We build steel undercarriages and sell them from a catalogue to makers of drilling rigs, crushers and work platforms.
They ask for a bare steel crawler track undercarriage of the 8 t class, with two hydraulic travel drives, to put under their own machines.

1. It carries 8,000 kg. The upper machine stands on two crosswise sills, 1,785 mm apart between centres, with 4,000 kg at the middle of each. Customers weld or clamp the sills down, no more than 550 mm above the ground.
2. For transport: at most 4,000 mm long, 2,500 mm wide and 3,000 kg empty.
3. Mean ground pressure with full load: at most 0.7 bar. Ground clearance between the tracks: at least 160 mm.
4. With full load it travels at 2.5 km/h or more, climbs 25° and turns on the spot on level ground.
5. The host machine supplies 82 L/min a side at 300 bar, through G3/4 working hoses and a G1/4 drain hose for each track. There is no electrical supply.
6. When the pressure goes, it stops and stays put, also on the 25° slope.
7. It works in mud, water and broken rock. Hitting a boulder at full speed must not break the running gear.
8. Rollers need no daily greasing. One mechanic can retension a track on site with ordinary service tools. Worn running gear comes off without cutting or welding.
9. We sell 100 a year in the middle of the market: price matters, but so does a machine that stays out of the workshop.
10. We are steel fabricators with a machine shop. Our press brake takes 3 m, and we cut no gears.

# The design

**What the ground does to it**

I size everything at the brief's limits: 8,000 kg on 3,000 kg, so 108 kN. Four cases matter.

- Slope: 108 × sin 25° = 46 kN, plus a tenth of the weight on the ground as rolling resistance, 10 kN. Together the tracks must pull 56 kN.
- Turning on the spot: with friction of 0.7 and 2.275 m between the outer rollers, the ground resists with 0.7 × 108 × 2.275 / 4 = 43 kNm. Over a gauge of 1.85 m that is 23 kN a track, or about 29 kN with rolling resistance.
- A hump: one roller may briefly carry a whole track's share, 54 kN.
- A boulder: 11,000 kg at 0.79 m/s brings 3.4 kJ to one idler.

**Footprint**

Eight bottom rollers a side, 325 mm apart, and 400 mm shoes give 2 × 0.4 × 2.275 = 1.82 m² even if only the length between the outer rollers counts. That makes 0.59 bar. Shoes 300 mm wide would be lighter, but give 0.79 bar and fail. The shoes and the 1,850 mm gauge make the machine 2,250 mm wide.

**Beams that lap over the frames**

The simple way to join two track frames is to lay beams on top. The frames end 400 mm above the ground, so beams 268 mm deep would put the sills at 668 mm. Beams cut down to 150 mm would just reach 550 mm, but would stand in the way of the upper chain, whose rails return at about 500 mm.

So the beams stand between the frames, from 188 to 456 mm, and their sloping ends lap onto the frames' roofs. Each is a welded box of S355: 10 mm webs, a 10 mm top and a 15 mm bottom. If one end hangs free over a hole, the other carries 40 kN × 0.8 m = 32 kNm. The section modulus is 625 cm³, so the stress is 51 MPa. The bottom plates flare from 180 to 490 mm at the frames, because turning on the spot tries to fold the corners.

**An open channel for each track**

A closed box would twist less, but the slide rails, spring guides and reaction plate could not be welded inside it. I fold an inverted channel from 10 mm S355, 250 mm wide, with a 15 mm sole plate under each wall. With 20 kN from each beam and the ground touching only midway, the moment is 20 × 0.89 = 18 kNm. Through the soles' bolt holes that gives 47 MPa.

The channel is 2,815 mm long and fits the press brake. Reaching the sprocket's axis would take 3,170 mm, so a 25 mm bulkhead closes the channel, and a welded housing behind it carries the drive. The drive seats are milled and the soles tapped after welding, which pulls plates out of line.

**Pull and holding**

We cut no gears, so the travel drive is bought: a 50 cm³ piston motor, planetary gearing of 1:46.8 and a spring-closed brake. At 300 bar the motor gives 50 × 30 / 2π = 239 Nm, and the unit is rated at 10,000 Nm. A slow motor without gears would turn the sprocket too, but its brake would have to hold 5.2 kNm on the slope. Behind the gearing the brake needs only 112 Nm.

The 21-tooth sprocket takes a 135 mm chain on every second tooth, on a pitch radius of 229 mm. The pull is 10,000 / 0.229 = 44 kN a track. The slope asks 28 kN and the turn 29 kN. At the drive's 200° a second the speed is 33.3 × 10.5 × 0.135 = 47 m/min, or 2.8 km/h.

**A spring that yields to stones, not to the drive**

At its peak of 10,600 Nm in reverse, the drive puts two chain pulls on the idler: 2 × 46.3 = 93 kN. A spring that gave way earlier would let the chain go slack on the sprocket. The recoil spring is therefore held compressed from 787 to 690 mm. At 1,013 N/mm it yields at 98 kN, a margin of about 6% that its maker must guarantee, and it meets a stop tube after 40 mm at 139 kN. It has then taken 4.7 kJ, more than the boulder's 3.4 kJ.

For tension, a screw would leave its thread in the mud inside the frame. I use a 70 mm plunger in a grease cylinder. The spring's 98 kN is 255 bar there, so above that the spring gives way, and the pressure reaches 361 bar at its stop. At 400 bar the wall around the seal groove, 85 mm inside and 108 mm outside, bears 170 MPa. The idler can go 45 mm forward for wear and 41 mm back. Taking out a link needs 67.5 mm, which fits in that range.

**Rollers that keep their oil**

Rollers and idlers share one bearing set: two flanged bronze bushes on a fixed 40 mm shaft, in oil behind metal face seals. Rubber lip seals cost less but wear quickly in grit. The upper run rests on two carrier rollers a side, on ball bearings.

**How the pieces are made**

- Frame and beam plates are laser cut, some folded, and MAG welded. At 100 sets a year this needs no dies.
- Roller shells are forged halves welded at the waist. With 3,200 halves a year the dies pay.
- Roller covers, also 3,200, are investment cast, as is the yoke. Idlers and sprockets are cast, then machined, and hardened on their running faces.
- Shafts, bushes, plungers and the spring bolt are turned.
- The chains come as track groups with their shoes bolted on.

**Hoses**

Each drive has two DN19 hoses, where 82 L/min runs at 4.8 m/s, and a DN6 drain. They pass a lined slot in the bulkhead, bend at 260 mm on the centre line, and end at unions behind the rear beam. Inside the bend the radius is 244 mm; the hose allows 240.

**Assembly and service**

Weld the frames, then the beams, then join them. Machine and paint. Fit the rollers, carrier rollers, drives and sprockets. Each spring is compressed on the bench, and the whole idler unit slides in from the nose. Hoses follow. Wrap the tracks, press in the master pins and fit the covers.

In service, two bolts free the cover over the grease valve. A roller hangs on four bolts. The sprocket comes off outward over the gearbox once the chain is open.

**Check against the brief**

- Payload 8,000 kg: met by calculation, 51 MPa in the beams and 47 MPa in the frames from the payload; the undercarriage's own weight adds less than half as much again. On a hump the roller shafts bear 27 kN × 60 mm / 6,213 mm³ = 261 MPa, and the feet of the frame's walls at most 27 kN × 21 mm / 1,933 mm³ = 293 MPa in bending, plus 23 MPa in compression. S355 yields at 355 MPa, the shafts' steel at about 650 MPa. Fatigue of the welds at those feet isn't shown, and must be worked out before release.
- Sill height and spacing: met, 456 mm against at most 550 mm, and 1,785 mm as asked.
- Size: met, 3,630 × 2,250 mm, and 3,675 mm long with the idlers fully forward; 4,000 × 2,500 mm is allowed.
- Mass: estimated at 2,350 kg. Adding up every piece gives nearer 2,680 kg, so it must be weighed. Both are under 3,000 kg.
- Ground pressure: met, 0.59 bar against 0.7 bar.
- Ground clearance: **missed**. It is 188 mm under the beams, but the motor guards reach 80 mm inward of the shoes and hang 125 mm above the ground. Their undersides must rise by at least 35 mm before release.
- Speed, slope and turning: met by calculation, 2.8 km/h against 2.5 km/h, and 44 kN a track against 29 kN.
- Host supply: met at the unions, which are G3/4 and G1/4 and rated at 400 bar against 300 bar; nothing needs electricity.
- Stopping and holding: to be tested; 112 Nm at the brake only balances the slope, and with any less the machine runs away. Before release the drive's maker must confirm a brake with a reserve above that, for wear and for stopping downhill.
- Boulder: **missed** under power by calculation, and still to be tested. The spring covers a coasting blow. If both drives keep pushing, they add up to 87 kN × 40 mm = 3.5 kJ, and the unit hits its stop: 3.4 + 3.5 = 6.9 kJ against 4.7 kJ. Before release the unit needs a longer recoil spring with travel for both, and room for it in the frame: more travel alone would drive the spring's front flange into the first spring guide.
- Mud and water, no daily greasing: to be tested.
- Retensioning and exchange of worn parts: met. A grease gun tightens the track; rollers and sprockets unbolt, and the idler unit slides out once the master pin is pressed from the chain.
- Price and time out of the workshop: not costed, and the running gear's wear life isn't known. The first must be worked out and the second tested before release.

Weak spots that stay open: at the stop the spring wire bears 685 MPa, or 1,066 MPa with the curvature factor; the new spring's maker must confirm what its wire can bear. The idler shaft then bears 69.5 kN × 60 mm / 6,213 mm³ = 671 MPa between its bushes. That is about its yield, so a full blow may leave it slightly bent. Before release the shaft must be thickened to suit the new spring's force at its stop, and the idlers then need bushes of their own. The open nose is estimated at 280 MPa under 30 kN sideways, still to be tested. The gearbox bears its peak torque at a stall, not for good; the drive's maker must say for how long.

None of the changes I ask for before release is in the model yet: it still has the low motor guards, a brake with no confirmed reserve, the short recoil spring, and the 40 mm idler shafts in the same bushes as the rollers.

design.py (build123d, millimetres) builds the pieces and their assembly, and ends with product, the parts list, where each made piece names the folder of its shop programs. Its other words: bodies: what moves as one, the first standing still; joins: how the copies of a body hold; joints: a tree, each at 0 in the pose drawn; stops: copies that meet at the end of a range; couples: gears, screws, belts and cables; followers: pushed along until they touch; rolls: how it runs on the floor; springs: their two ends; cables: drawn only; order: each copy with the way it comes from, and how far; show: about six seconds of the product at work; along: threaded on before the wire is fixed; carries: the load of its use; yearly: how many are made in a year; spec: the ratings, loads, sizes and flows of such a product; drives: what moves each axis; tools: tool points with their payload. Part 1 of 3:

FILE: design.py
"""Steel crawler track undercarriage, 8 t class, with two hydraulic travel drives.

x runs across, y from the idlers to the sprockets, z up. Within one track, u is measured outboard from its middle.
"""
import math
from functools import cache

from build123d import *


# ---- Layout
GAUGE = 1850
SIDES = (-1, 1)  # left, right
ENDS = (-1, 1)  # of a symmetric thing
IDLER_Z = 304
SPROCKET_Y, SPROCKET_Z = 3070, 315
FIRST_ROLLER_Y, ROLLER_PITCH, ROLLERS = 335, 325, 8
ROLLER_YS = [FIRST_ROLLER_Y + k * ROLLER_PITCH for k in range(ROLLERS)]
CARRIER_YS, CARRIER_Z = (1055, 2070), 463
BEAM_YS = (645, 2430)

# ---- Track chain, 135 mm pitch
PITCH, LINKS = 135, 56
LINK_SEAT, LINK_RAIL = 32, 43  # from the pins to the shoe, and to the rail
LINK_BOSS_R, LINK_PAD, LINK_STEP = 27, 40, 38
LINK_IN, LINK_MID, LINK_OUT = 24, 41, 59  # faces of the cranked link, from the chain's middle
LINK_CRANK, LINK_SWING = 10, 11
NUT_SEAT, WINDOW_W, WINDOW_H = 20, 25, 38
PIN_D, PIN_L, BUSHING_D = 24, 124, 38
FIRST_PIN = {-1: 10, 1: 2}  # degrees ahead of the idler's top
SAG = 10  # of each span of the upper run

# ---- Shoe, of rolled section; it comes bolted to the chain
SHOE_W, SHOE_T, GROUSER_H = 400, 7, 17
SHOE_TAIL, SHOE_HEEL = -61, 54
GROUSERS, GROUSER_TOP, GROUSER_FOOT = (-48, 0, 50), 9, 15
LIP_R, LIP_T = LINK_SEAT - 2, 6  # the lip is curled about the pin, so that the chain can bend 20 degrees backward
LIP_ROOTS, LIP_TIP = (-8, -12), 47  # degrees about the pin, where its outer and its inner face begin, and where both end
BOLT_ROW = 43.4 / 2
SHOE_BOLTS = [(row, e * span / 2) for row, span in ((-BOLT_ROW, 72), (BOLT_ROW, 99)) for e in ENDS]
SHOE_BOLT_HOLE = 12.5
MUD_SLOTS, MUD_SLOT_W = ((-BOLT_ROW, 40), (BOLT_ROW, 60)), 17
PAD_HOLES, PAD_HOLE_D = [(r * BOLT_ROW, e * 150) for r in ENDS for e in ENDS], 13
NOTCH_FROM, NOTCH_IN, NOTCH_OUT, NOTCH_R = 58, 21, 62, 6.5
PIN_Z = GROUSER_H + SHOE_T + LINK_SEAT

# ---- Track frame
FRAME_W, FRAME_T, FRAME_TOP, BEND_R = 250, 10, 400, 15
PLATE_T, HEAVY_T, THRUST_T = 10, 20, 25  # the thickest plates take the chain's pull
SOLE_Z, SOLE_T, SOLE_IN, SOLE_OUT, SOLE_FRONT = 188, 15, 81, 140, -35
SOLE_TOP = SOLE_Z + SOLE_T
FRAME_H, WALL_IN = FRAME_TOP - SOLE_TOP, FRAME_W / 2 - FRAME_T
NOSE_Y, NOSE_CHAMFER = -100, 55
IDLER_SLOT_W, IDLER_SLOT_END = 132, 275
NOSE_PLATE_W, NOSE_PLATE_FROM, NOSE_PLATE_TO, NOSE_PLATE_R = 210, -55, 330, 15
WINDOW_Y, WINDOW_L, WINDOW_D, WINDOW_BOLTS = 425, 110, 70, 150  # for the grease valve
COVER_T, ADJUSTER_COVER = 4, (180, 100)
SPRING_GUIDE_YS, SPRING_GUIDE_D, SPRING_GUIDE_MOUTH = (560, 715), 170, 90  # they cradle the spring and back the front beam's webs
FLANGE_NOTCH = (20, 14)  # in the guides' feet, for the rollers' flanges
RAIL_W, RAIL_H, RAIL_FRONT = 35, 40, -65  # the rails also stiffen the idler's fork, and end on the first spring guide
RAIL_L, RAIL_GAP = SPRING_GUIDE_YS[0] - RAIL_FRONT, 2 * (FRAME_TOP - FRAME_T - RAIL_H - IDLER_Z)
BEAD_ROOM = 10  # off the corners of all that slides between the rails, for their welds
TIE_Y, TIE_L, TIE_W = 415, 165, 220  # closes the fork from below, between the first two rollers
REACTION_Y, REACTION_HOLE = 1220, 92
STIFFENER_YS, STIFFENER_HOLE = (1470, 2355, 2495), 80
CORNER_SNIPE = 20  # clears the bend
GUIDE_FRONT, GUIDE_REAR, GUIDE_RAKE, GUIDE_RIB_YS = -25, 250, 40, (45, 175)
GUIDE_FOOT, GUIDE_RIB_H, GUIDE_RIB_TOE = 90, 88, 12  # the foot ends above the lips of a shoe that a stone lifts
POST_U, POST_T, POST_FOOT, POST_R = -110, 40, 90, 34

# ---- Motor housing
BULKHEAD_Y, BULKHEAD_HALF_H = 2715, 146
BULKHEAD_STEP, BULKHEAD_R = FRAME_TOP + 10, 15  # its top under the chain, which may sag 90
HOUSING_U, GUARD_R, GUARD_T, GUARD_LAND = -280, 190, 8, 6
DRIVE_FACE_U, SPOT_FACE_D, SPOT_FACE = -70, 290, 1
DRIVE_PLATE_U = DRIVE_FACE_U + SPOT_FACE
HOUSING_L = SPROCKET_Y - BULKHEAD_Y - THRUST_T
GUARD_W = DRIVE_PLATE_U - HEAVY_T - HOUSING_U
DRIVE_RIB_L, DRIVE_RIB_W, DRIVE_RIB_ZS = 100, 170, (-125, 80)
COVER_GAP, COVER_RECESS = 3, 4
COVER_BOLTS = [(x, e * y) for x, y in ((105, 120), (-285, 105)) for e in ENDS]
BOSS_D, BOSS_L, BOSS_THREAD = 25, GUARD_W - COVER_RECESS - COVER_T, 26
HOSE_SLOT_L, HOSE_SLOT_W, HOSE_SLOT_U, HOSE_SLOT_Z = 150, 56, -232, 18

# ---- Crossbeams
BEAM_W, BEAM_TOP, BEAM_T, BEAM_TOP_W, BEAM_BOTTOM_W = 150, 456, 10, 160, 180
BEAM_SLOPE_X = 808  # where the top plate's underside turns down at 45 degrees
FLARE_FROM, FLARE_TO, FLARE_W = 575, 735, 490
BUTT_BEVEL = 13  # at 45 degrees, under the bottom plate's ends: single-bevel butt welds to the soles, ISO 9692-1
DIAPHRAGM_X, VENT_D = 400, 16
ROOT_FACE = 0.8  # on which the top plate's ends stand for welding
WEB_H = BEAM_TOP - BEAM_T - SOLE_TOP
WELD_LEG = 7
EDGE_BREAK = 0.3  # ground off the plates' cut edges that lie open to the hand, before painting

# ---- Metal face seals, with the housings that their maker asks for
SEAL_W, SEAL_WALL, SEAL_FLOAT, SEAL_RAMP = 12, 7, 1.5, 15  # from the lapped faces to a seat's floor; the iron ring's wall, its room over the floor, its cone
TORIC_D, TORIC_SQUEEZE, TORIC_AT = 6.5, 0.6, 5
SEAL_ROOM, SEAL_CONE, SEAL_CONE_L, SEAL_LIP = 2.5, 10, 8.5, 0.4  # the seat: its widest radius beyond the iron ring's, its cone, its retaining lip

# ---- Bearing set of the bottom rollers and idlers
JOURNAL_D, JOURNAL_PLAY, JOURNAL_END = 40, 0.15, 76  # 0.09 of the play is left once the bush is pressed in
STUB_D, AXLE_END, AXLE_PIN_U, SLIP, STUB_PRESS = 32, 112, 96, 0.08, 0.05
O_RING_BORE, O_RING_CORD, O_RING_U, O_RING_GROOVE_D, O_RING_GROOVE_W = 27, 2.5, 82, 28, 3.3  # squeezed by a fifth
SEAL_D, SEAL_FACE = 74, JOURNAL_END - SEAL_W
HUB_END, CAP_START = SEAL_FACE - 1, SEAL_FACE + 1
BUSH_D, BUSH_PRESS, BUSH_START, BUSH_SEAT = 52, 0.07, 18, SEAL_FACE - SEAL_W
BUSH_FLANGE_D, END_PLAY = 58, 0.3  # the flange reaches through the seal: side thrust goes from the hub's shoulder, through it, to the cover
OIL_GROOVE_W, OIL_GROOVE_TO, FILLER_R, FILLER_D = 4, 21, 31.5, 4  # oil goes in at one cover or block, and air out at the other
LEAD_IN = 1

# ---- Bottom roller
ROLLER_D, ROLLER_FLANGE_D, ROLLER_WAIST_D, ROLLER_RECESS_D = 120, 142, 90, 94
ROLLER_WAIST, ROLLER_TREAD, ROLLER_FLANGE, WELD_BEVEL = (14, 22), 63, (67, 76), (6, 4)
ROLLER_Z = PIN_Z + LINK_RAIL + ROLLER_D / 2
CAP_D, CAP_BACK, CAP_END, CAP_HUB_R, CAP_W, CAP_EAR_T, CAP_LUG_D = 90, 79, 116, 26, 116, 20, 20
CAP_FACE, CAP_FACE_FROM, CAP_STOCK = SOLE_Z - ROLLER_Z, CAP_BACK + 0.5, 1
ROLLER_BOLT_U, ROLLER_BOLT_Y, ROLLER_BOLT_HOLE = 99, 42, 15.5
ROLLER_PIN_D, ROLLER_PIN_L = 8, 50  # ISO 8752; the two pins set both covers' feet in one plane
TAPER_PLUG_D, TAPER_PLUG_L, TAPER_PLUG_THREAD = 10, 8, 11  # DIN 906 M10 x 1

# ---- Carrier roller
CARRIER_D, CARRIER_RIB_D, CARRIER_RIB, CARRIER_END = 76, 92, (15, 20), 64
BEARING_BORE, BEARING_D, BEARING_W, BEARING_SPLIT, BEARING_PRESS = 25, 52, 15, (33.6, 34.2), 0.012  # 6205
CARRIER_BEARINGS, CARRIER_BORE, CARRIER_SEAT_D = (-37, 27), 46, BEARING_D - BEARING_PRESS
CARRIER_SHAFT_D, CARRIER_LAND_D, CARRIER_SHAFT_END, CARRIER_CAP_T = 35, 32, 47, 13
CARRIER_SEAL_D, CARRIER_SEAL_FACE = 52, -50
CARRIER_COLLAR_D, CARRIER_SKIRT_D = 64, 66  # the shell reaches over the collar as a labyrinth
RING_25, RING_PLAY = dict(t=1.2, lug=4.4, b=3, hole=2, wide=4, groove=23.9, gap=4.2), 0.1  # DIN 471 25 x 1.2
SET_SCREW_D, SET_SCREW_L, SET_GROOVE_W = 12, 20, 12.5  # ISO 4026
SET_GROOVE_D, POST_MIDDLE = 2 * (POST_R - SET_SCREW_L), POST_U + POST_T / 2

# ---- Idler, slide blocks and yoke
SPRING_PIN_D, SPRING_PIN_L = 10, 60  # ISO 8752
IDLER_D, IDLER_FLANGE_D, IDLER_W, IDLER_FLANGE_W = 350, 380, 116, 42
IDLER_RIM_T, IDLER_WEB_T, IDLER_HUB_D = 16, 20, 100
IDLER_HOLES, IDLER_HOLE_D, IDLER_HOLE_R = 4, 56, 106
CAST_DRAFT, CAST_FILLET = 5, 10
BLOCK_FRONT, BLOCK_REAR, BLOCK_H, BLOCK_OUT, BLOCK_CHAMFER = -50, 70, RAIL_GAP - 2, WALL_IN - 1.5, 12
FILLER_U, PLUG_THREAD, PLUG_CORE_D, PLUG_CORE_L = 90, 15, 10.5, 22  # M12 x 1.5
YOKE_BOLT_U, YOKE_BOLT_Z, YOKE_BOLT_HOLE, YOKE_THREAD = 92, 30, 13.5, 24
YOKE_IN, YOKE_OUT, YOKE_FOOT_T, YOKE_FOOT_H, YOKE_T = 66, 112, 20, 86, 32
YOKE_THROAT, YOKE_BACK, YOKE_END, YOKE_BOSS_D, YOKE_THROAT_R, YOKE_BACK_R = 203, 254, 260, 70, 35, 90

# ---- Tensioner
# A drive that stalls in reverse puts 93 kN on the idler. The spring gives way at 98 kN (255 bar), and is on its stop at 139 kN (361 bar).
SPRING_D, SPRING_WIRE, SPRING_COILS, SPRING_FREE, SPRING_FITTED, RECOIL = 164, 40, 13, 787, 690, 40
SPRING_RATE = round(78500 * SPRING_WIRE**4 / (8 * (SPRING_D - SPRING_WIRE) ** 3 * SPRING_COILS))
PLUNGER_D, PLUNGER_L, PLUNGER_BEVEL, SPIGOT_D, SPIGOT_L, SPIGOT_PIN = 70, 165, 6, 36, 45, 24
PLUNGER_PLAY = 0.12  # the chrome takes 0.04 of it
HEAD_D, HEAD_L, BARREL_D, BARREL_FLAT, CYLINDER_L = 108, 175, 80, 36, 235
FLANGE_T, FLANGE_PLAY = 25, 0.5
GLAND_D, GLAND_L, CHAMBER_D, CHAMBER_L = PLUNGER_D + 0.3, 71, 74, 160  # only the guide rings touch the plunger
WIPER_D, WIPER_AT, WIPER_GROOVE, WIPER_MOUTH = 78, 3, 5, 76  # ISO 6195 A
GUIDE_RING_D, GUIDE_RING_W, GUIDE_RINGS_AT, GUIDE_RING_GROOVE = 75, 15, (13, 51), 15.2  # ISO 10766
ROD_SEAL_D, ROD_SEAL_W, ROD_SEAL_AT, ROD_SEAL_GROOVE = 85, 10, 34, 11  # U-cup 70 x 85 x 10
VALVE_FLAT, VALVE_FLAT_L, VALVE_SHANK = 52, 30, 13
SEAT_RIM_D, SEAT_T, SEAT_PILOT, SEAT_BORE = 160, 25, 15, 37  # its rim clears the reaction plate's weld
SEAT_SPIGOT_D, SEAT_SPIGOT_L, SEAT_LEAD_IN = REACTION_HOLE - 2, 27, 15
STUD_D, STUD_THREAD_D, STUD_PITCH, STUD_FRONT, STUD_REAR, STUD_RELIEF = 36, 30, 2, 40, 56, 5
NUT_AF, NUT_H, THIN_NUT_H = 46, 25.6, 15  # M30 x 2
STOP_TUBE_D, STOP_TUBE_WALL = 60, 8
SEAT_Y = REACTION_Y - SEAT_T
CYLINDER_Y = SEAT_Y - SPRING_FITTED - FLANGE_T - HEAD_L
VALVE_AT = WINDOW_Y - CYLINDER_Y
STOP_TUBE_L = SEAT_Y - SEAT_PILOT - CYLINDER_Y - CYLINDER_L - RECOIL
NUT_Y = REACTION_Y + SEAT_SPIGOT_L
STUD_SHANK = NUT_Y - 2 * STUD_RELIEF - CYLINDER_Y - CYLINDER_L

# ---- Sprocket
TEETH, TIP_R, TOOTH_W, POCKET_R, FLANK_ANGLE, TOOTH_DRAFT = 21, 238, 36, 20.5, 55, 2
SPROCKET_WEB_T, SPROCKET_CAST_T, SPROCKET_WEB_R, SPROCKET_RIM_R = 16, 22, 170, 196
SPROCKET_R = PITCH / 2 / math.sin(2 * math.pi / TEETH)  # every second pocket takes a bushing
ROOT_R = SPROCKET_R - BUSHING_D / 2 - 0.05
IDLER_R = math.hypot(IDLER_D / 2 + LINK_RAIL, PITCH / 2)

# ---- Travel drive, along u
DRIVE_SPIGOT_D, DRIVE_BOLT_CIRCLE, DRIVE_BOLTS, DRIVE_BOLT_HOLE = 210, 250, 12, 17.5
HUB_SPIGOT_D, HUB_BOLT_CIRCLE, HUB_BOLT_HOLE = 265, 300, 15.5
DRIVE_FLANGE_D, HUB_FLANGE_D, HUB_FLANGE_T, DRUM_D = 284, 330, 22, 256
MOTOR_D, MOTOR_BACK, BRAKE_D, CASE_D, CASE_FLOOR = 200, -175, 152, 108, -52
DRIVE_SEAL_D, DRIVE_SEAL_FACE, LIP_SEAL_W = 228, -37, 7
TAPER_BORE, TAPER_D, TAPER_W, TAPER_US = 160, 220, 38, (-24, 20)  # 32932
SPINDLE_END, POST_D, DRUM_END, LID_T, LID_SCREWS, LID_CIRCLE = 68, 28, 152, 14, 12, 238
MODULE, RING_TEETH, SUN_TEETH, PLANET_COUNT = 2.5, 85, (11, 19), (3, 4)
PLANET_TEETH = [(RING_TEETH - sun) // 2 for sun in SUN_TEETH]
ORBIT = [MODULE * (sun + planet) / 2 for sun, planet in zip(SUN_TEETH, PLANET_TEETH)]
STAGE_U, STAGE_W, NEEDLE_D = (126, 70), (20, 38), 36
CARRIER_PLATE, LID_RIM, LID_THREAD = (113, 125), 8, 16
MOTOR_SHAFT_D, PISTONS, PISTON_D, PISTON_R, PISTON_L, SWASH, SWASH_U = 30, 9, 18, 33, 58, 18, -78
CYLINDER_BLOCK_D, CYLINDER_BLOCK = 92, (-169, -105)
BRAKE_DISCS, BRAKE_DISC_T, BRAKE_SPRINGS, BRAKE_SPRING_R = 3, 2.5, 10, 63
VALVE_BLOCK, VALVE_BACK, PORT_U, SPOOL_AT = (130, 150), -254, -220, (35, -238)
G_HALF = dict(d=20.96, pitch=1.814, bore=14, stud=14)  # G 1/2, ISO 228
G_QUARTER = dict(d=13.16, pitch=1.337, af=19, bore=6, hose=14, stud=12)  # G 1/4, ISO 228
WORK_PORTS, DRAIN_PORT = (-25, 25), 62
CARRIER_RATIO = -RING_TEETH / SUN_TEETH[1]
MOTOR_RATIO = CARRIER_RATIO - (1 - CARRIER_RATIO) * RING_TEETH / SUN_TEETH[0]

# ---- Hoses
G_THREE_QUARTER = dict(d=26.44, pitch=1.814, af=32, bore=17, hose=32, stud=16)  # G 3/4, ISO 228, on DN19 hose: 4.8 m/s
HOSE_BEND, HOSE_Y, PORT_PLATE_X, PORT_PLATE_L, PORT_PLATE_H = 260, 2545, 310, 95, 150
FITTING_HEX, HOSE_END_L, SWIVEL_DEPTH = 10, 60, 10

UP = (Align.CENTER, Align.CENTER, Align.MIN)
DOWN = (Align.CENTER, Align.CENTER, Align.MAX)


def polar(radius, degrees):
    return Vector(radius, 0).rotate(Axis.Z, degrees)


def both_ends(half):
    """A turned outline (r, z) and its mirror image about z = 0."""
    return [*((r, -z) for r, z in reversed(half)), *half]


def turned(outline):
    """The solid that an outline of (r, z) gives about z."""
    with BuildPart() as piece:
        with BuildSketch(Plane.XZ):
            Polygon(*outline, align=None)
        revolve(axis=Axis.Z)
    return piece.part


def sleeve(bore, outside, start, end):
    return turned([(bore / 2, start), (outside / 2, start), (outside / 2, end), (bore / 2, end)])


def several(solid, places):
    return Part(Compound([solid.solid().moved(place) for place in places]).wrapped)


def round_off(sketch, radius, where):
    """Rounds those corners of the sketch for which where(x, y) holds."""
    fillet([v for v in sketch.vertices() if where(v.X, v.Y)], radius)


# ======== The path of the chain

def lay_chain(side, idler_y):
    """Pins (y, z) from the idler's top, along the floor, round the sprocket and back; the last one should meet the first."""
    wrap = 2 * math.degrees(math.asin(PITCH / 2 / IDLER_R))
    pins = [Vector(idler_y, IDLER_Z) + polar(IDLER_R, 90 + FIRST_PIN[side] + k * wrap) for k in range(6)]
    drop = (pins[-1].Y - PIN_Z) / 2
    for _ in range(2):
        pins.append(pins[-1] + Vector(math.sqrt(PITCH**2 - drop**2), -drop))
    while pins[-1].X < ROLLER_YS[-1]:
        pins.append(pins[-1] + Vector(PITCH, 0))
    centre = Vector(SPROCKET_Y, SPROCKET_Z)
    away, rising = pins[-1] - centre, 3
    seat = math.degrees(math.atan2(away.Y, away.X) + math.acos((away.length**2 + SPROCKET_R**2 - (rising * PITCH) ** 2) / (2 * away.length * SPROCKET_R)))
    step = (centre + polar(SPROCKET_R, seat) - pins[-1]) / rising
    pins += [pins[-1] + step * k for k in range(1, rising)]
    pins += [centre + polar(SPROCKET_R, seat + k * 720 / TEETH) for k in range(6)]
    carried = CARRIER_Z + CARRIER_D / 2 + LINK_RAIL
    rests = [Vector(y + e * PITCH, carried) for y in CARRIER_YS for e in ENDS]
    spans = list(zip([pins[0], *rests[1::2]], [*rests[::2], pins[-1]]))

    def height(y):
        for a, b in spans:
            if y < b.X and (y > a.X or a is pins[0]):
                t = (y - a.X) / (b.X - a.X)
                return a.Y + (b.Y - a.Y) * t - SAG * math.sin(math.pi * t) ** 2
        return carried

    while len(pins) <= LINKS:
        y = pins[-1].X - PITCH
        for _ in range(6):
            y = pins[-1].X - math.sqrt(PITCH**2 - (height(y) - pins[-1].Y) ** 2)
        pins.append(Vector(y, height(y)))
    return pins, seat


@cache
def chain(side):
    """The idler's y at which the chain closes, its pins, and the angle of a seated bushing."""
    idler_y = 0
    for _ in range(12):
        pins, seat = lay_chain(side, idler_y)
        idler_y += (pins[-1].X - pins[0].X) / 2
    return idler_y, pins[:-1], seat


def link_places(side, x=0):
    """Each link's middle: X toward the shoe's lip, Z outward."""
    pins = chain(side)[1]
    runs = [((p + q) / 2, (q - p).normalized()) for p, q in zip(pins, pins[1:] + pins[:1])]
    return [Plane((x, mid.X, mid.Y), (0, way.X, way.Y), (0, way.Y, -way.X)).location for mid, way in runs]


# ======== Track

def shoe_bar(length):
    tip = SHOE_T + GROUSER_H
    lip = lambda radius, root: [Vector(PITCH / 2, -LINK_SEAT) + polar(radius, 90 - a) for a in (root, LIP_TIP / 2, LIP_TIP)]
    outer, inner = lip(LIP_R, LIP_ROOTS[0]), lip(LIP_R - LIP_T, LIP_ROOTS[1])
    with BuildPart() as bar:
        with BuildSketch(Plane.XZ) as section:
            with BuildLine():
                crest = [(s + w / 2, h) for s in GROUSERS for w, h in ((-GROUSER_FOOT, SHOE_T), (-GROUSER_TOP, tip), (GROUSER_TOP, tip), (GROUSER_FOOT, SHOE_T))]
                Polyline(inner[0], (SHOE_HEEL, 0), (SHOE_TAIL, 0), (SHOE_TAIL + 1, SHOE_T), *crest, outer[0])
                ThreePointArc(*outer)
                Line(outer[-1], inner[-1])
                ThreePointArc(*inner)
            make_face()
            round_off(section, 2, lambda s, h: h > tip - 1 or abs(s - outer[0].X) < 0.01)
            round_off(section, 3, lambda s, h: abs(h - SHOE_T) < 0.01 and s > SHOE_TAIL + 2)
        extrude(amount=length / 2, both=True)
    return bar.part


def make_shoe():
    with BuildPart() as shoe:
        add(shoe_bar(SHOE_W))
        with BuildSketch():
            with Locations(SHOE_BOLTS):
                Circle(SHOE_BOLT_HOLE / 2)
            with Locations(PAD_HOLES):
                Circle(PAD_HOLE_D / 2)
            for s, length in MUD_SLOTS:
                with Locations((s, 0)):
                    SlotOverall(length, MUD_SLOT_W, rotation=90)
            with Locations([(NOTCH_FROM, e * (NOTCH_IN + NOTCH_OUT) / 2) for e in ENDS]):
                RectangleRounded(50, NOTCH_OUT - NOTCH_IN, NOTCH_R, align=(Align.MIN, Align.CENTER))
        extrude(amount=SHOE_T + GROUSER_H, both=True, mode=Mode.SUBTRACT)
    return shoe.part


@cache
def chain_link():
    """The link on the +Y side: its bushing end lies at -X, its pin end at +X."""
    eyes = [(e * PITCH / 2, 0) for e in ENDS]
    reach = PITCH / 2 + LINK_BOSS_R
    with BuildPart() as link:
        with BuildSketch(Plane.XZ):
            waist = LINK_BOSS_R - 4
            half = [(LINK_PAD, LINK_SEAT), (LINK_PAD + 8, waist), (PITCH / 2, waist), (PITCH / 2 + 18, -18), (PITCH / 2, -LINK_RAIL)]
            Polygon(*[(-s, h) for s, h in half], *reversed(half), align=None)
            with Locations(eyes):
                Circle(LINK_BOSS_R)
            with Locations([(e * BOLT_ROW, NUT_SEAT - WINDOW_H / 2) for e in ENDS]):
                Rectangle(WINDOW_W, WINDOW_H, mode=Mode.SUBTRACT)
            for eye, d in zip(eyes, (BUSHING_D, PIN_D)):
                with Locations(eye):
                    Circle(d / 2, mode=Mode.SUBTRACT)
        extrude(amount=-LINK_OUT)
        with BuildSketch():
            Polygon((-reach, LINK_IN), (-LINK_CRANK, LINK_IN), (LINK_CRANK, LINK_IN + LINK_SWING), (LINK_STEP, LINK_IN + LINK_SWING), (LINK_STEP, LINK_MID + 1), (reach, LINK_MID + 1),
                    (reach, LINK_OUT), (LINK_CRANK, LINK_OUT), (-LINK_CRANK, LINK_OUT - LINK_SWING), (-LINK_STEP, LINK_OUT - LINK_SWING), (-LINK_STEP, LINK_MID), (-reach, LINK_MID), align=None)
        extrude(amount=LINK_RAIL, both=True, mode=Mode.INTERSECT)
        with Locations([(s, u, NUT_SEAT) for s, u in SHOE_BOLTS if u > 0]):
            Cylinder(SHOE_BOLT_HOLE / 2, LINK_SEAT, align=UP, mode=Mode.SUBTRACT)
    return link.part


def track_chain(side):
    """Links, bushings and pins; the first joint is left for the master pin."""
    places = link_places(side)
    joints = [place * Pos(-PITCH / 2, 0, 0) * Rot(90, 0, 0) for place in places]
    parts = [several(chain_link(), places), several(mirror(chain_link(), Plane.XZ), places),
             several(sleeve(PIN_D + 0.4, BUSHING_D, -LINK_MID - 0.8, LINK_MID + 0.8), joints), several(Cylinder(PIN_D / 2, PIN_L), joints[1:])]
    return Part(Compound([solid for part in parts for solid in part.solids()]).wrapped)


MASTER_PIN = [(0, -PIN_L / 2), (PIN_D / 2 - LEAD_IN, -PIN_L / 2), ((PIN_D + STUB_PRESS) / 2, -PIN_L / 2 + 3), ((PIN_D + STUB_PRESS) / 2, PIN_L / 2 - 3), (PIN_D / 2 - LEAD_IN, PIN_L / 2), (0, PIN_L / 2)]


def make_master_pin():
    return turned(MASTER_PIN)


def make_track_bolt():
    with BuildPart() as bolt:
        with BuildSketch():
            RegularPolygon(9, 6, major_radius=False, rotation=30)
        extrude(amount=6)
        with Locations((0, 0, 6)):
            Cone(9, 4.5, 3, align=UP)
        Cylinder(6, 35, align=DOWN)
    return bolt.part


def make_track_nut():
    with BuildPart() as nut:
        Box(19, 19, 12, align=DOWN)
        Hole(6)
    return nut.part


# ======== Track frame

def track_frame(side):
    """The inverted channel, in the product's axes about the track's middle; its grease window faces outboard."""
    with BuildPart() as frame:
        with BuildSketch(Plane.XZ.offset(-NOSE_Y)):
            for inset, mode in ((0, Mode.ADD), (FRAME_T, Mode.SUBTRACT)):
                with Locations((0, FRAME_TOP - inset)):
                    RectangleRounded(FRAME_W - 2 * inset, 2 * FRAME_H, BEND_R + FRAME_T - inset, align=(Align.CENTER, Align.MAX), mode=mode)
        extrude(amount=NOSE_Y - BULKHEAD_Y)
        with BuildSketch(Plane.YZ):
            Polygon(*FRAME_SIDE, align=None)
        extrude(amount=FRAME_W, both=True, mode=Mode.INTERSECT)
        with BuildSketch(Plane.XY.offset(FRAME_TOP)):
            SlotOverall(2 * IDLER_SLOT_END, IDLER_SLOT_W, rotation=90)
        extrude(amount=-FRAME_T, mode=Mode.SUBTRACT)
        with BuildSketch(Plane.YZ):
            with Locations((WINDOW_Y, IDLER_Z)):
                SlotOverall(WINDOW_L, WINDOW_D)
                with GridLocations(WINDOW_BOLTS, 0, 2, 1):
                    Circle(4)  # M8
        extrude(amount=side * FRAME_W, mode=Mode.SUBTRACT)
    return frame.part


NOSE_TOP_Y, NOSE_KNEE = NOSE_PLATE_FROM - 10, FRAME_TOP - BEND_R - FRAME_T - 10
FRAME_SIDE = [(SOLE_FRONT, SOLE_TOP), (BULKHEAD_Y, SOLE_TOP), (BULKHEAD_Y, FRAME_TOP), (NOSE_TOP_Y, FRAME_TOP), (NOSE_TOP_Y, NOSE_KNEE),
              (NOSE_Y, NOSE_KNEE + NOSE_Y - NOSE_TOP_Y), (NOSE_Y, SOLE_TOP + NOSE_CHAMFER)]


def make_left_track_frame():
    return track_frame(-1)


def make_right_track_frame():
    return track_frame(1)


SOLE_HOLES = [(y + e * ROLLER_BOLT_Y, ROLLER_BOLT_U) for y in ROLLER_YS for e in ENDS]


def make_sole_plate():
    with BuildPart() as sole:
        with BuildSketch():
            with Locations((SOLE_FRONT, SOLE_IN)):
                Rectangle(BULKHEAD_Y - SOLE_FRONT, SOLE_OUT - SOLE_IN, align=Align.MIN)
        extrude(amount=SOLE_T)
        with Locations(SOLE_HOLES):
            Hole(7)  # M14
    return sole.part


def make_nose_plate():
    with BuildPart() as plate:
        with BuildSketch() as outline:
            with Locations((0, NOSE_PLATE_FROM)):
                Rectangle(NOSE_PLATE_W, NOSE_PLATE_TO - NOSE_PLATE_FROM, align=(Align.CENTER, Align.MIN))
            round_off(outline, NOSE_PLATE_R, lambda x, y: y > 0)
            SlotOverall(2 * IDLER_SLOT_END, IDLER_SLOT_W, rotation=90, mode=Mode.SUBTRACT)
        extrude(amount=PLATE_T)
    return plate.part


def make_sole_tie():
    with BuildPart() as tie:
        with BuildSketch():
            RectangleRounded(TIE_W, TIE_L, 15, align=(Align.CENTER, Align.MIN))
        extrude(amount=PLATE_T)
    return tie.part


def make_guide_rail():
    """Its bevel clears the channel's bend above, and takes the weld below."""
    with BuildPart() as rail:
        Box(RAIL_W, RAIL_H, RAIL_L)
        chamfer(rail.edges().filter_by(Axis.Z).group_by(Axis.X)[-1].sort_by(Axis.Y)[-1], BEND_R)
    return rail.part


def inner_plate(thickness, hole):
    """A plate across the channel, about the idler's height; its foot clears the rollers."""
    top, foot = FRAME_TOP - FRAME_T - IDLER_Z, SOLE_TOP - IDLER_Z
    with BuildPart() as plate:
        with BuildSketch() as outline:
            with Locations((0, foot)):
                Rectangle(2 * WALL_IN, top - foot, align=(Align.CENTER, Align.MIN))
            chamfer(outline.vertices().group_by(Axis.Y)[-1], CORNER_SNIPE)
            Circle(hole / 2, mode=Mode.SUBTRACT)
        extrude(amount=thickness)
    return plate.part


def make_stiffener():
    return inner_plate(PLATE_T, STIFFENER_HOLE)


def make_spring_guide():
    """A cradle that ties the two walls; the channel's roof closes it."""
    with BuildPart() as guide:
        add(inner_plate(HEAVY_T, SPRING_GUIDE_D))
        with BuildSketch():
            Rectangle(SPRING_GUIDE_MOUTH, SPRING_GUIDE_D, align=(Align.CENTER, Align.MIN))
            with Locations([(e * (SOLE_IN - FLANGE_NOTCH[0] / 2), SOLE_TOP - IDLER_Z) for e in ENDS]):
                RectangleRounded(FLANGE_NOTCH[0], 2 * FLANGE_NOTCH[1], 6)
        extrude(amount=HEAVY_T, mode=Mode.SUBTRACT)
    return guide.part


def make_reaction_plate():
    return inner_plate(THRUST_T, REACTION_HOLE)


def make_chain_guide():
    with BuildPart() as guide:
        with BuildSketch() as outline:
            Polygon((GUIDE_FRONT, SOLE_TOP), (GUIDE_FRONT, GUIDE_FOOT), (GUIDE_REAR - GUIDE_RAKE, GUIDE_FOOT), (GUIDE_REAR, GUIDE_FOOT + GUIDE_RAKE), (GUIDE_REAR, SOLE_TOP), align=None)
            round_off(outline, 20, lambda y, z: z < SOLE_Z)
        extrude(amount=PLATE_T)
    return guide.part


def make_guide_rib():
    with BuildPart() as rib:
        with BuildSketch():
            width = SOLE_OUT - SOLE_IN - GUIDE_RIB_TOE
            Polygon((0, 0), (0, -GUIDE_RIB_H), (GUIDE_RIB_TOE, -GUIDE_RIB_H), (width, -GUIDE_RIB_TOE), (width, 0), align=None)
        extrude(amount=PLATE_T / 2, both=True)
    return rib.part


def make_carrier_post():
    with BuildPart() as post:
        with BuildSketch():
            with BuildLine():
                foot = Vector(POST_FOOT / 2, FRAME_TOP - CARRIER_Z)
                touch = polar(POST_R, math.degrees(math.atan2(foot.Y, foot.X) + math.acos(POST_R / foot.length)))
                Polyline((-touch.X, touch.Y), (-foot.X, foot.Y), foot, touch)
                ThreePointArc(touch, (0, POST_R), (-touch.X, touch.Y))
            make_face()
        extrude(amount=POST_T)
        Hole(CARRIER_SHAFT_D / 2)
        chamfer(post.edges().filter_by(lambda e: e.is_closed).sort_by(Axis.Z)[-1], LEAD_IN)
        with Locations(Plane((0, POST_R, POST_T / 2), z_dir=(0, 1, 0))):
            Hole(SET_SCREW_D / 2, POST_R)  # M12
    return post.part


# ======== Motor housing

def housing_outline(radius, half_height, length=HOUSING_L):
    """Round about the drive's axis, and tapering toward the bulkhead at -X."""
    corner = Vector(-length, half_height)
    touch = polar(radius, math.degrees(math.atan2(corner.Y, corner.X) - math.acos(radius / corner.length)))
    with BuildSketch(mode=Mode.PRIVATE) as outline:
        with BuildLine():
            Polyline(touch, corner, (corner.X, -corner.Y), (touch.X, -touch.Y))
            ThreePointArc((touch.X, -touch.Y), (radius, 0), touch)
        make_face()
    return outline.sketch


def make_bulkhead():
    """X is u, Y is the height above the sprocket's axis."""
    with BuildPart() as bulkhead:
        with BuildSketch() as outline:
            with Locations((HOUSING_U, 0)):
                Rectangle(SOLE_OUT - HOUSING_U, 2 * BULKHEAD_HALF_H, align=(Align.MIN, Align.CENTER))
            with Locations((DRIVE_PLATE_U, BULKHEAD_STEP - SPROCKET_Z)):
                Rectangle(SOLE_OUT - DRIVE_PLATE_U, BULKHEAD_HALF_H, align=Align.MIN, mode=Mode.SUBTRACT)
            round_off(outline, BULKHEAD_R, lambda u, z: abs(z + SPROCKET_Z - BULKHEAD_STEP) < 0.01)
            with Locations((HOSE_SLOT_U, HOSE_SLOT_Z)):
                SlotOverall(HOSE_SLOT_L, HOSE_SLOT_W, rotation=90, mode=Mode.SUBTRACT)
        extrude(amount=THRUST_T / 2, both=True)
    return bulkhead.part


def make_drive_plate():
    with BuildPart() as plate:
        extrude(housing_outline(GUARD_R + GUARD_LAND, BULKHEAD_HALF_H), amount=-HEAVY_T, dir=(0, 0, 1))
        CounterBoreHole(DRIVE_SPIGOT_D / 2, SPOT_FACE_D / 2, SPOT_FACE)  # H8 for the drive's spigot, and flat for its flange
        chamfer(plate.edges().filter_by(GeomType.CIRCLE).group_by(SortBy.RADIUS)[0].sort_by(Axis.Z)[-1], LEAD_IN)
        with PolarLocations(DRIVE_BOLT_CIRCLE / 2, DRIVE_BOLTS, 180 / DRIVE_BOLTS):
            Hole(DRIVE_BOLT_HOLE / 2)
    return plate.part


def make_drive_rib():
    with BuildPart() as rib:
        with BuildSketch():
            Polygon((0, 0), (DRIVE_RIB_W, 0), (DRIVE_RIB_W, GUIDE_RIB_TOE), (GUIDE_RIB_TOE, DRIVE_RIB_L), (0, DRIVE_RIB_L), align=None)
        extrude(amount=PLATE_T / 2, both=True)
    return rib.part


GUARD_CORNER = Vector(-HOUSING_L, BULKHEAD_HALF_H)
GUARD_ANGLE = math.degrees(math.atan2(GUARD_CORNER.Y, GUARD_CORNER.X) - math.acos(GUARD_R / GUARD_CORNER.length))  # half of its wrap
GUARD_WRAP = 2 * GUARD_ANGLE
GUARD_LEG = math.sqrt(GUARD_CORNER.length**2 - GUARD_R**2)


def make_motor_guard():
    with BuildPart() as guard:
        with BuildSketch():
            with BuildLine():
                ends = []
                for radius in (GUARD_R, GUARD_R - GUARD_T):
                    touch = polar(radius, GUARD_ANGLE)
                    end = touch + polar(GUARD_LEG, GUARD_ANGLE + 90)
                    ThreePointArc(touch, (radius, 0), (touch.X, -touch.Y))
                    for e in ENDS:
                        Line((touch.X, e * touch.Y), (end.X, e * end.Y))
                    ends.append(end)
                for e in ENDS:
                    Line(*[(end.X, e * end.Y) for end in ends])
            make_face()
        extrude(amount=GUARD_W, dir=(0, 0, 1))
    return guard.part


def make_cover_boss():
    with BuildPart() as boss:
        Cylinder(BOSS_D / 2, BOSS_L, align=DOWN)
        Hole(5, BOSS_THREAD)  # M10
        Hole(4.25, BOSS_THREAD + 5)
    return boss.part


def make_motor_cover():
    inset = GUARD_T + COVER_GAP
    with BuildPart() as cover:
        extrude(housing_outline(GUARD_R - inset, BULKHEAD_HALF_H - inset, HOUSING_L - COVER_GAP), amount=COVER_T, dir=(0, 0, 1))
        fillet(cover.edges().filter_by(Axis.Z).group_by(Axis.X)[0], 15)
        with Locations(COVER_BOLTS):
            Hole(5.5)
    return cover.part


def make_adjuster_cover():
    with BuildPart() as cover:
        with BuildSketch():
            RectangleRounded(*ADJUSTER_COVER, 20)
        extrude(amount=COVER_T)
        with GridLocations(WINDOW_BOLTS, 0, 2, 1):
            Hole(4.5)
    return cover.part


# ======== Crossbeams

BEAM_DROP = BEAM_TOP - BEAM_T - FRAME_TOP


def make_beam_top():
    """Its underside lies on z = 0; both ends slope down onto the track frames."""
    lean, toe = BEAM_T * math.sqrt(0.5), BEAM_SLOPE_X + BEAM_DROP
    inner = [(BEAM_SLOPE_X, 0), (toe, -BEAM_DROP), (toe + ROOT_FACE, -BEAM_DROP)]
    outer = [(toe + ROOT_FACE / 2 + lean, lean - BEAM_DROP - ROOT_FACE / 2), (BEAM_SLOPE_X + BEAM_T * math.tan(math.pi / 8), BEAM_T)]
    with BuildPart() as top:
        with BuildSketch(Plane.XZ) as section:
            Polygon(*inner, *outer, *[(-x, z) for x, z in reversed(inner + outer)], align=None)
            round_off(section, BEND_R + BEAM_T, lambda x, z: z > BEAM_T - 0.01)
            round_off(section, BEND_R, lambda x, z: abs(z) < 0.01)
        extrude(amount=BEAM_TOP_W / 2, both=True)
    return top.part


def web_outline(snipe=0):
    """It follows the top plate and the track frames; snipe blunts its two tips."""
    wall, tip = (GAUGE - FRAME_W) / 2, BEAM_SLOPE_X + BEAM_DROP - snipe
    half = [(wall, 0), (wall, FRAME_H), (tip, FRAME_H), *([(tip, FRAME_H + snipe)] if snipe else []), (BEAM_SLOPE_X, WEB_H)]
    with BuildSketch(mode=Mode.PRIVATE) as outline:
        Polygon(*half, *[(-x, z) for x, z in reversed(half)], align=None)
        round_off(outline, BEND_R + FRAME_T, lambda x, z: abs(x) == wall and z > 0)
        round_off(outline, BEND_R, lambda x, z: z > WEB_H - 0.01)
    return outline.sketch


def make_beam_web():
    with BuildPart() as web:
        extrude(web_outline(snipe=8), amount=BEAM_T / 2, both=True)
    return web.part


def make_beam_bottom():
    end = GAUGE / 2 - SOLE_OUT
    quarter = [(FLARE_FROM, BEAM_BOTTOM_W / 2), (FLARE_TO, FLARE_W / 2), (end, FLARE_W / 2)]
    half = [(x, -y) for x, y in quarter] + quarter[::-1]
    with BuildPart() as bottom:
        with BuildSketch() as outline:
            Polygon(*half, *[(-x, -y) for x, y in half], align=None)
            round_off(outline, 20, lambda x, y: abs(x) == FLARE_FROM)
        extrude(amount=SOLE_T)
        chamfer(bottom.edges().filter_by(Axis.Y).group_by(Axis.Z)[0], BUTT_BEVEL)
        with GridLocations(FLARE_FROM, 0, 3, 1):
            Hole(VENT_D / 2)
    return bottom.part


def make_beam_diaphragm():
    with BuildPart() as diaphragm:
        with BuildSketch() as outline:
            Rectangle(BEAM_W - 2 * BEAM_T, WEB_H)
            chamfer(outline.vertices(), BEAM_T)
        extrude(amount=BEAM_T / 2, both=True)
    return diaphragm.part


PORT_PLATE_Y = BEAM_YS[1] + BEAM_W / 2


def make_port_plate():
    """X runs back from the beam, Y is the height above the sprocket's axis."""
    with BuildPart() as plate:
        with BuildSketch() as outline:
            with Locations((0, HOSE_SLOT_Z)):
                Rectangle(PORT_PLATE_L, PORT_PLATE_H, align=(Align.MIN, Align.CENTER))
            round_off(outline, 15, lambda x, y: x > 0)
        extrude(amount=PLATE_T)
        with Locations([(HOSE_Y - PORT_PLATE_Y, z) for z in WORK_PORTS]):
            Hole(13.5)
        with Locations((HOSE_Y - PORT_PLATE_Y, DRAIN_PORT)):
            Hole(7)
    return plate.part


# ======== Weld beads

def web_bead():
    """The fillet round a web's outer face, which lies on z = 0."""
    outline = web_outline().face()
    root, toe = Pos(0, 0, WELD_LEG) * outline, Face(outline.outer_wire().offset_2d(-WELD_LEG, kind=Kind.INTERSECTION))
    with BuildPart() as bead:
        extrude(outline, amount=WELD_LEG, dir=(0, 0, 1))
        loft([toe, root], ruled=True, mode=Mode.SUBTRACT)
    return bead.part


def foot_bead(width, length, radius):
    """The fillet round a foot that stands on z = 0; it runs on down, where the channel's bend falls away."""
    reach = WELD_LEG + BEND_R / 3
    with BuildPart() as bead:
        with BuildSketch(Plane.XY.offset(WELD_LEG)):
            RectangleRounded(width, length, radius)
        extrude(amount=-reach, taper=-45)
        with BuildSketch():
            RectangleRounded(width, length, radius)
        extrude(amount=reach, both=True, mode=Mode.SUBTRACT)
    return bead.part


def track_frame_beads():
    """Soles, nose plate, posts, the toes of the beams' top plates and the butts of their bottom plates, about the middle of the right track."""
    nose_l, toe = NOSE_PLATE_TO - NOSE_PLATE_FROM, BEAM_SLOPE_X + BEAM_DROP + ROOT_FACE - GAUGE / 2
    with BuildPart() as beads:
        with BuildSketch(Plane.XZ.offset(-SOLE_FRONT)):
            Polygon((FRAME_W / 2, SOLE_TOP), (FRAME_W / 2 + WELD_LEG, SOLE_TOP), (FRAME_W / 2, SOLE_TOP + WELD_LEG), align=None)
            mirror(about=Plane.YZ)
        extrude(amount=SOLE_FRONT - BULKHEAD_Y)
        with Locations([(-FRAME_W / 2, y, SOLE_TOP) for y in BEAM_YS]):
            Box(FRAME_W, BEAM_W + 2 * WELD_LEG, FRAME_H, mode=Mode.SUBTRACT)
        with Locations((0, NOSE_PLATE_TO - nose_l, FRAME_TOP)):
            add(foot_bead(NOSE_PLATE_W, 2 * nose_l, NOSE_PLATE_R))
        split(bisect_by=Plane.XZ.offset(-NOSE_PLATE_FROM), keep=Keep.BOTTOM)
        with Locations([(POST_MIDDLE, y, FRAME_TOP) for y in CARRIER_YS]):
            add(foot_bead(POST_T + 0.4, POST_FOOT + 0.4, 0.5))
        with BuildSketch(*[Plane.XZ.offset(-y) for y in BEAM_YS]), Locations((toe, FRAME_TOP)):
            Polygon((0, 0), (2 * WELD_LEG - ROOT_FACE, 0), (WELD_LEG - ROOT_FACE, WELD_LEG - ROOT_FACE), align=None)
        extrude(amount=BEAM_TOP_W / 2, both=True)
        with BuildSketch(*[Plane.XZ.offset(-y) for y in BEAM_YS]), Locations((-SOLE_OUT, SOLE_Z)):
            Polygon((-BUTT_BEVEL, 0), (0, 0), (0, BUTT_BEVEL), align=None)
        extrude(amount=FLARE_W / 2, both=True)
        add(track_frame(1), mode=Mode.SUBTRACT)
    return beads.part


def make_weld_beads():
    right = Pos(GAUGE / 2, 0, 0) * track_frame_beads()
    webs = several(web_bead(), [facing(0, y + e * BEAM_W / 2, SOLE_TOP, -e) for y in BEAM_YS for e in ENDS])
    return Part(Compound([solid for part in (right, mirror(right, Plane.YZ), webs) for solid in part.solids()]).wrapped)


# ======== Rollers

def seal_seat(seal_d, face, way):
    """(r, z) of a face seal's housing on one side of the lapped faces, from mouth to floor: lead-in, retaining lip, and the cone on which the toric rolls."""
    r, widest = seal_d / 2 + SEAL_ROOM, SEAL_W - SEAL_CONE_L
    profile = [(r - SEAL_LIP + 0.6, 1), (r - SEAL_LIP, 2), (r - SEAL_LIP, widest - 1), (r, widest), (r - SEAL_CONE_L * math.tan(math.radians(SEAL_CONE)), SEAL_W)]
    return [(radius, face + way * depth) for radius, depth in profile]


HUB_SEAT = seal_seat(SEAL_D, SEAL_FACE, -1)
HUB_BORE = [(BUSH_D / 2, BUSH_SEAT - 0.5), (BUSH_D / 2 + 0.5, BUSH_SEAT), *HUB_SEAT[::-1]]
ROLLER_OUTSIDE = [(ROLLER_WAIST_D / 2 - WELD_BEVEL[0], 0), (ROLLER_WAIST_D / 2, WELD_BEVEL[1]), (ROLLER_WAIST_D / 2, ROLLER_WAIST[0]), (ROLLER_D / 2, ROLLER_WAIST[1]), (ROLLER_D / 2, ROLLER_TREAD),
                  (ROLLER_FLANGE_D / 2, ROLLER_FLANGE[0]), (ROLLER_FLANGE_D / 2, ROLLER_FLANGE[1] - 2), (ROLLER_FLANGE_D / 2 - 2, ROLLER_FLANGE[1])]
ROLLER_INSIDE = [*HUB_BORE, (ROLLER_RECESS_D / 2, HUB_END), (ROLLER_RECESS_D / 2, ROLLER_FLANGE[1])]


def make_roller_half():
    """Two of them are welded at the waist, on z = 0."""
    return turned([*ROLLER_OUTSIDE, *ROLLER_INSIDE[::-1], (BUSH_D / 2, 0)])


BUSH_END = JOURNAL_END - END_PLAY
BUSH_OUTSIDE = [(BUSH_D / 2 - 0.5, BUSH_START), ((BUSH_D + BUSH_PRESS) / 2, BUSH_START + 2), ((BUSH_D + BUSH_PRESS) / 2, BUSH_SEAT), (BUSH_FLANGE_D / 2, BUSH_SEAT), (BUSH_FLANGE_D / 2, BUSH_END)]
BUSH_INSIDE = [(JOURNAL_D / 2 + LEAD_IN, BUSH_START), (JOURNAL_D / 2, BUSH_START + LEAD_IN), (JOURNAL_D / 2, BUSH_END - 0.5), (JOURNAL_D / 2 + 0.5, BUSH_END)]


def make_bush():
    with BuildPart() as bush:
        add(turned(BUSH_OUTSIDE + BUSH_INSIDE[::-1]))
        Box(OIL_GROOVE_TO, OIL_GROOVE_W, BUSH_END, align=(Align.MIN, Align.CENTER, Align.MIN), mode=Mode.SUBTRACT)
        with Locations(Plane((BUSH_FLANGE_D / 2, 0, SEAL_FACE), z_dir=(1, 0, 0))):
            Hole(FILLER_D / 2, BUSH_FLANGE_D / 2)
    return bush.part


JOURNAL_R, STUB_R = (JOURNAL_D - JOURNAL_PLAY) / 2, (STUB_D - SLIP) / 2
AXLE = [(JOURNAL_R, JOURNAL_END - LEAD_IN), (JOURNAL_R - 0.5, JOURNAL_END), (STUB_R, JOURNAL_END), (STUB_R, AXLE_END - LEAD_IN), (STUB_R - LEAD_IN, AXLE_END)]


def axle(pin_d):
    """The journal between two stubs, each with its O-ring and cross pin."""
    with BuildPart() as shaft:
        add(turned(both_ends([*AXLE, (0, AXLE_END)])))
        for e in ENDS:
            add(sleeve(O_RING_GROOVE_D, JOURNAL_D, e * O_RING_U - O_RING_GROOVE_W / 2, e * O_RING_U + O_RING_GROOVE_W / 2), mode=Mode.SUBTRACT)
        with Locations([Plane((0, 0, e * AXLE_PIN_U), z_dir=(0, 1, 0)) for e in ENDS]):
            Hole(pin_d / 2)
    return shaft.part


def make_roller_shaft():
    return axle(ROLLER_PIN_D)


CAP_SEAT = seal_seat(SEAL_D, SEAL_FACE, 1)
CAP_BORE = [(STUB_D / 2 + LEAD_IN, JOURNAL_END), (STUB_D / 2, JOURNAL_END + 2 * LEAD_IN), (STUB_D / 2, CAP_END)]
CAP_HOLLOW = [(0, CAP_START), *CAP_SEAT, *CAP_BORE, (0, CAP_END)]


def roller_cap_body():
    """The end cover as cast, with stock on its mounting face."""
    with BuildPart() as cap:
        with Locations((0, 0, CAP_START)):
            Cylinder(CAP_D / 2, CAP_BACK - CAP_START, align=UP)
        with BuildSketch(Plane.XY.offset(CAP_BACK)) as foot:
            with Locations((0, CAP_FACE - CAP_EAR_T)):
                Rectangle(CAP_W, CAP_EAR_T + CAP_STOCK, align=(Align.CENTER, Align.MIN))
            Circle(CAP_HUB_R)
            with Locations((0, -FILLER_R / 2)):
                SlotCenterToCenter(FILLER_R, CAP_LUG_D, rotation=90)
            round_off(foot, 3, lambda x, y: abs(y - CAP_FACE + CAP_EAR_T) < 0.01 or -CAP_HUB_R < y < 0)
        extrude(amount=CAP_END - CAP_BACK)
    return cap.part


def make_roller_cover():
    with BuildPart() as cap:
        add(roller_cap_body())
        with Locations((0, CAP_FACE, CAP_FACE_FROM)):
            Box(CAP_W, CAP_STOCK, CAP_END, align=(Align.CENTER, Align.MIN, Align.MIN), mode=Mode.SUBTRACT)
        add(turned(CAP_HOLLOW), mode=Mode.SUBTRACT)
        with Locations(Plane((0, 0, AXLE_PIN_U), z_dir=(1, 0, 0))):
            Hole(ROLLER_PIN_D / 2)
        with Locations((0, -FILLER_R, CAP_END)):
            Hole(TAPER_PLUG_D / 2, TAPER_PLUG_THREAD)  # M10 x 1
            Hole(TAPER_PLUG_D / 2 - 0.5, TAPER_PLUG_THREAD + 4)
            Hole(FILLER_D / 2, CAP_END - JOURNAL_END)
        with Locations(Plane((0, CAP_FACE, ROLLER_BOLT_U), (1, 0, 0), (0, 1, 0))):
            with GridLocations(2 * ROLLER_BOLT_Y, 0, 2, 1):
                Hole(ROLLER_BOLT_HOLE / 2, CAP_EAR_T)
    return cap.part


TORIC_GAP = TORIC_D / 2 - TORIC_SQUEEZE  # from the toric's middle to either cone


def toric_radius(seal_d):
    cone = math.radians(SEAL_CONE)
    return seal_d / 2 + SEAL_ROOM - (SEAL_CONE_L - TORIC_AT) * math.tan(cone) - TORIC_GAP / math.cos(cone)

def face_seal_ring(seal_d):
    """A lapped iron ring that floats on its toric, over the floor of its seat at z = 0."""
    r, lean = seal_d / 2, math.radians(SEAL_RAMP)
    ramp = [(toric_radius(seal_d) - TORIC_GAP / math.cos(lean) + (z - TORIC_AT) * math.tan(lean), z) for z in (SEAL_FLOAT, SEAL_W - 3)]
    return turned([(r - SEAL_WALL, SEAL_FLOAT), *ramp, (r, SEAL_W - 3), (r, SEAL_W), (r - 3, SEAL_W), (r - SEAL_WALL, SEAL_W - 1)])


def face_seal_toric(seal_d):
    """The rubber ring that rolls between the two cones, presses the iron ring on and keeps it from turning; drawn free."""
    with BuildPart() as toric:
        with BuildSketch(Plane.XZ), Locations((toric_radius(seal_d), TORIC_AT)):
            RegularPolygon(TORIC_D / 2, 8)
        revolve(axis=Axis.Z)
    return toric.part


CARRIER_OUTSIDE = both_ends([(CARRIER_RIB_D / 2, CARRIER_RIB[0]), (CARRIER_D / 2, CARRIER_RIB[1]), (CARRIER_D / 2, CARRIER_END - 2), (CARRIER_D / 2 - 2, CARRIER_END)])
CARRIER_SEATS = (CARRIER_BEARINGS[0] + BEARING_W, CARRIER_BEARINGS[1])
SHELL_SEAT = seal_seat(CARRIER_SEAL_D, CARRIER_SEAL_FACE, 1)
CARRIER_SKIRT = [(CARRIER_SKIRT_D / 2, -CARRIER_END), (CARRIER_SKIRT_D / 2, CARRIER_SEAL_FACE + 1)]
CARRIER_NEAR = [(CARRIER_SEAT_D / 2 + 0.5, CARRIER_SEAL_FACE + SEAL_W), (CARRIER_SEAT_D / 2, CARRIER_SEAL_FACE + SEAL_W + 0.5), (CARRIER_SEAT_D / 2, CARRIER_SEATS[0]), (CARRIER_BORE / 2, CARRIER_SEATS[0])]
CARRIER_FAR = [(CARRIER_BORE / 2, CARRIER_SEATS[1]), (CARRIER_SEAT_D / 2, CARRIER_SEATS[1]), (CARRIER_SEAT_D / 2, CARRIER_END - LEAD_IN), (BEARING_D / 2 + LEAD_IN, CARRIER_END)]


def make_carrier_shell():
    return turned(CARRIER_OUTSIDE + (CARRIER_SKIRT + SHELL_SEAT + CARRIER_NEAR + CARRIER_FAR)[::-1])


POST_FACE, CARRIER_RING_U = POST_U + POST_T, CARRIER_BEARINGS[1] + BEARING_W
CARRIER_STUB = [(CARRIER_SHAFT_D / 2 - LEAD_IN, POST_U), ((CARRIER_SHAFT_D - SLIP) / 2, POST_U + LEAD_IN), ((CARRIER_SHAFT_D - SLIP) / 2, POST_FACE)]
CARRIER_SPINDLE = [((CARRIER_LAND_D + STUB_PRESS) / 2, POST_FACE), ((CARRIER_LAND_D + STUB_PRESS) / 2, CARRIER_BEARINGS[0] - 2), (CARRIER_LAND_D / 2 - 0.5, CARRIER_BEARINGS[0]),
                   ((BEARING_BORE + BEARING_PRESS) / 2, CARRIER_BEARINGS[0]), ((BEARING_BORE + BEARING_PRESS) / 2, CARRIER_SHAFT_END - LEAD_IN), (BEARING_BORE / 2 - LEAD_IN, CARRIER_SHAFT_END)]


def make_carrier_shaft():
    with BuildPart() as shaft:
        add(turned([(0, POST_U), *CARRIER_STUB, *CARRIER_SPINDLE, (0, CARRIER_SHAFT_END)]))
        add(sleeve(RING_25["groove"], BEARING_D, CARRIER_RING_U, CARRIER_RING_U + RING_25["t"] + RING_PLAY), mode=Mode.SUBTRACT)
        add(sleeve(SET_GROOVE_D, BEARING_D, POST_MIDDLE - SET_GROOVE_W / 2, POST_MIDDLE + SET_GROOVE_W / 2), mode=Mode.SUBTRACT)
    return shaft.part


COLLAR_SEAT = seal_seat(CARRIER_SEAL_D, CARRIER_SEAL_FACE, -1)
COLLAR_BORE = [(CARRIER_LAND_D / 2, CARRIER_SEAL_FACE - SEAL_W), (CARRIER_LAND_D / 2, POST_FACE + 0.5), (CARRIER_LAND_D / 2 + 0.5, POST_FACE)]
COLLAR_OUTSIDE = [(CARRIER_COLLAR_D / 2, POST_FACE), (CARRIER_COLLAR_D / 2, CARRIER_SEAL_FACE - 1.5), (CARRIER_COLLAR_D / 2 - 0.5, CARRIER_SEAL_FACE - 1)]


def make_carrier_collar():
    """It holds the face seal's standing half."""
    return turned(COLLAR_SEAT + COLLAR_BORE + COLLAR_OUTSIDE)


CAP_OUTSIDE = [(BEARING_D / 2 - 0.5, CARRIER_RING_U), ((BEARING_D + BUSH_PRESS) / 2, CARRIER_RING_U + LEAD_IN), ((BEARING_D + BUSH_PRESS) / 2, CARRIER_END)]
CAP_INSIDE = [(CARRIER_BORE / 2, CARRIER_RING_U), (CARRIER_BORE / 2, CARRIER_END - CARRIER_CAP_T)]


def make_carrier_cap():
    with BuildPart() as cap:
        add(turned([*CAP_OUTSIDE, (0, CARRIER_END), (0, CARRIER_END - CARRIER_CAP_T), *CAP_INSIDE[::-1]]))
        Hole(TAPER_PLUG_D / 2)  # M10 x 1, for the oil plug; a screw in it jacks the cap out
    return cap.part


# ======== Idler and tensioner

def idler_body(stock=0, draft=0):
    """Hub, web and rim; as cast, with stock and draft on the tread and the hub's ends."""
    tread, side, flange = IDLER_D / 2 + stock, IDLER_W / 2, IDLER_FLANGE_W / 2 + stock
    lean, slope = math.tan(math.radians(CAST_DRAFT)), math.tan(math.radians(draft))
    rim, hub, web = IDLER_D / 2 - IDLER_RIM_T, IDLER_HUB_D / 2, IDLER_WEB_T / 2
    half = [(0, HUB_END + stock), (hub, HUB_END + stock), (hub + (HUB_END - web) * lean, web), (rim - (side - web) * lean, web), (rim, side), (tread, side),
            (tread + (side - flange) * slope, flange), (IDLER_FLANGE_D / 2 + stock, flange)]
    with BuildPart() as wheel:
        with BuildSketch(Plane.XZ) as section:
            Polygon(*half, (IDLER_FLANGE_D / 2 + stock + flange * slope, 0), *[(r, -z) for r, z in reversed(half)], align=None)
            round_off(section, CAST_FILLET, lambda r, z: abs(abs(z) - web) < 0.01)
        revolve(axis=Axis.Z)
        with PolarLocations(IDLER_HOLE_R, IDLER_HOLES):
            add(turned([(0, -side), (IDLER_HOLE_D / 2 + side * lean, -side), (IDLER_HOLE_D / 2, 0), (IDLER_HOLE_D / 2 + side * lean, side), (0, side)]), mode=Mode.SUBTRACT)
    return wheel.part


def make_idler():
    with BuildPart() as idler:
        add(idler_body())
        add(turned(both_ends([*HUB_BORE, (0, HUB_END)])), mode=Mode.SUBTRACT)
    return idler.part


def make_idler_shaft():
    return axle(SPRING_PIN_D)
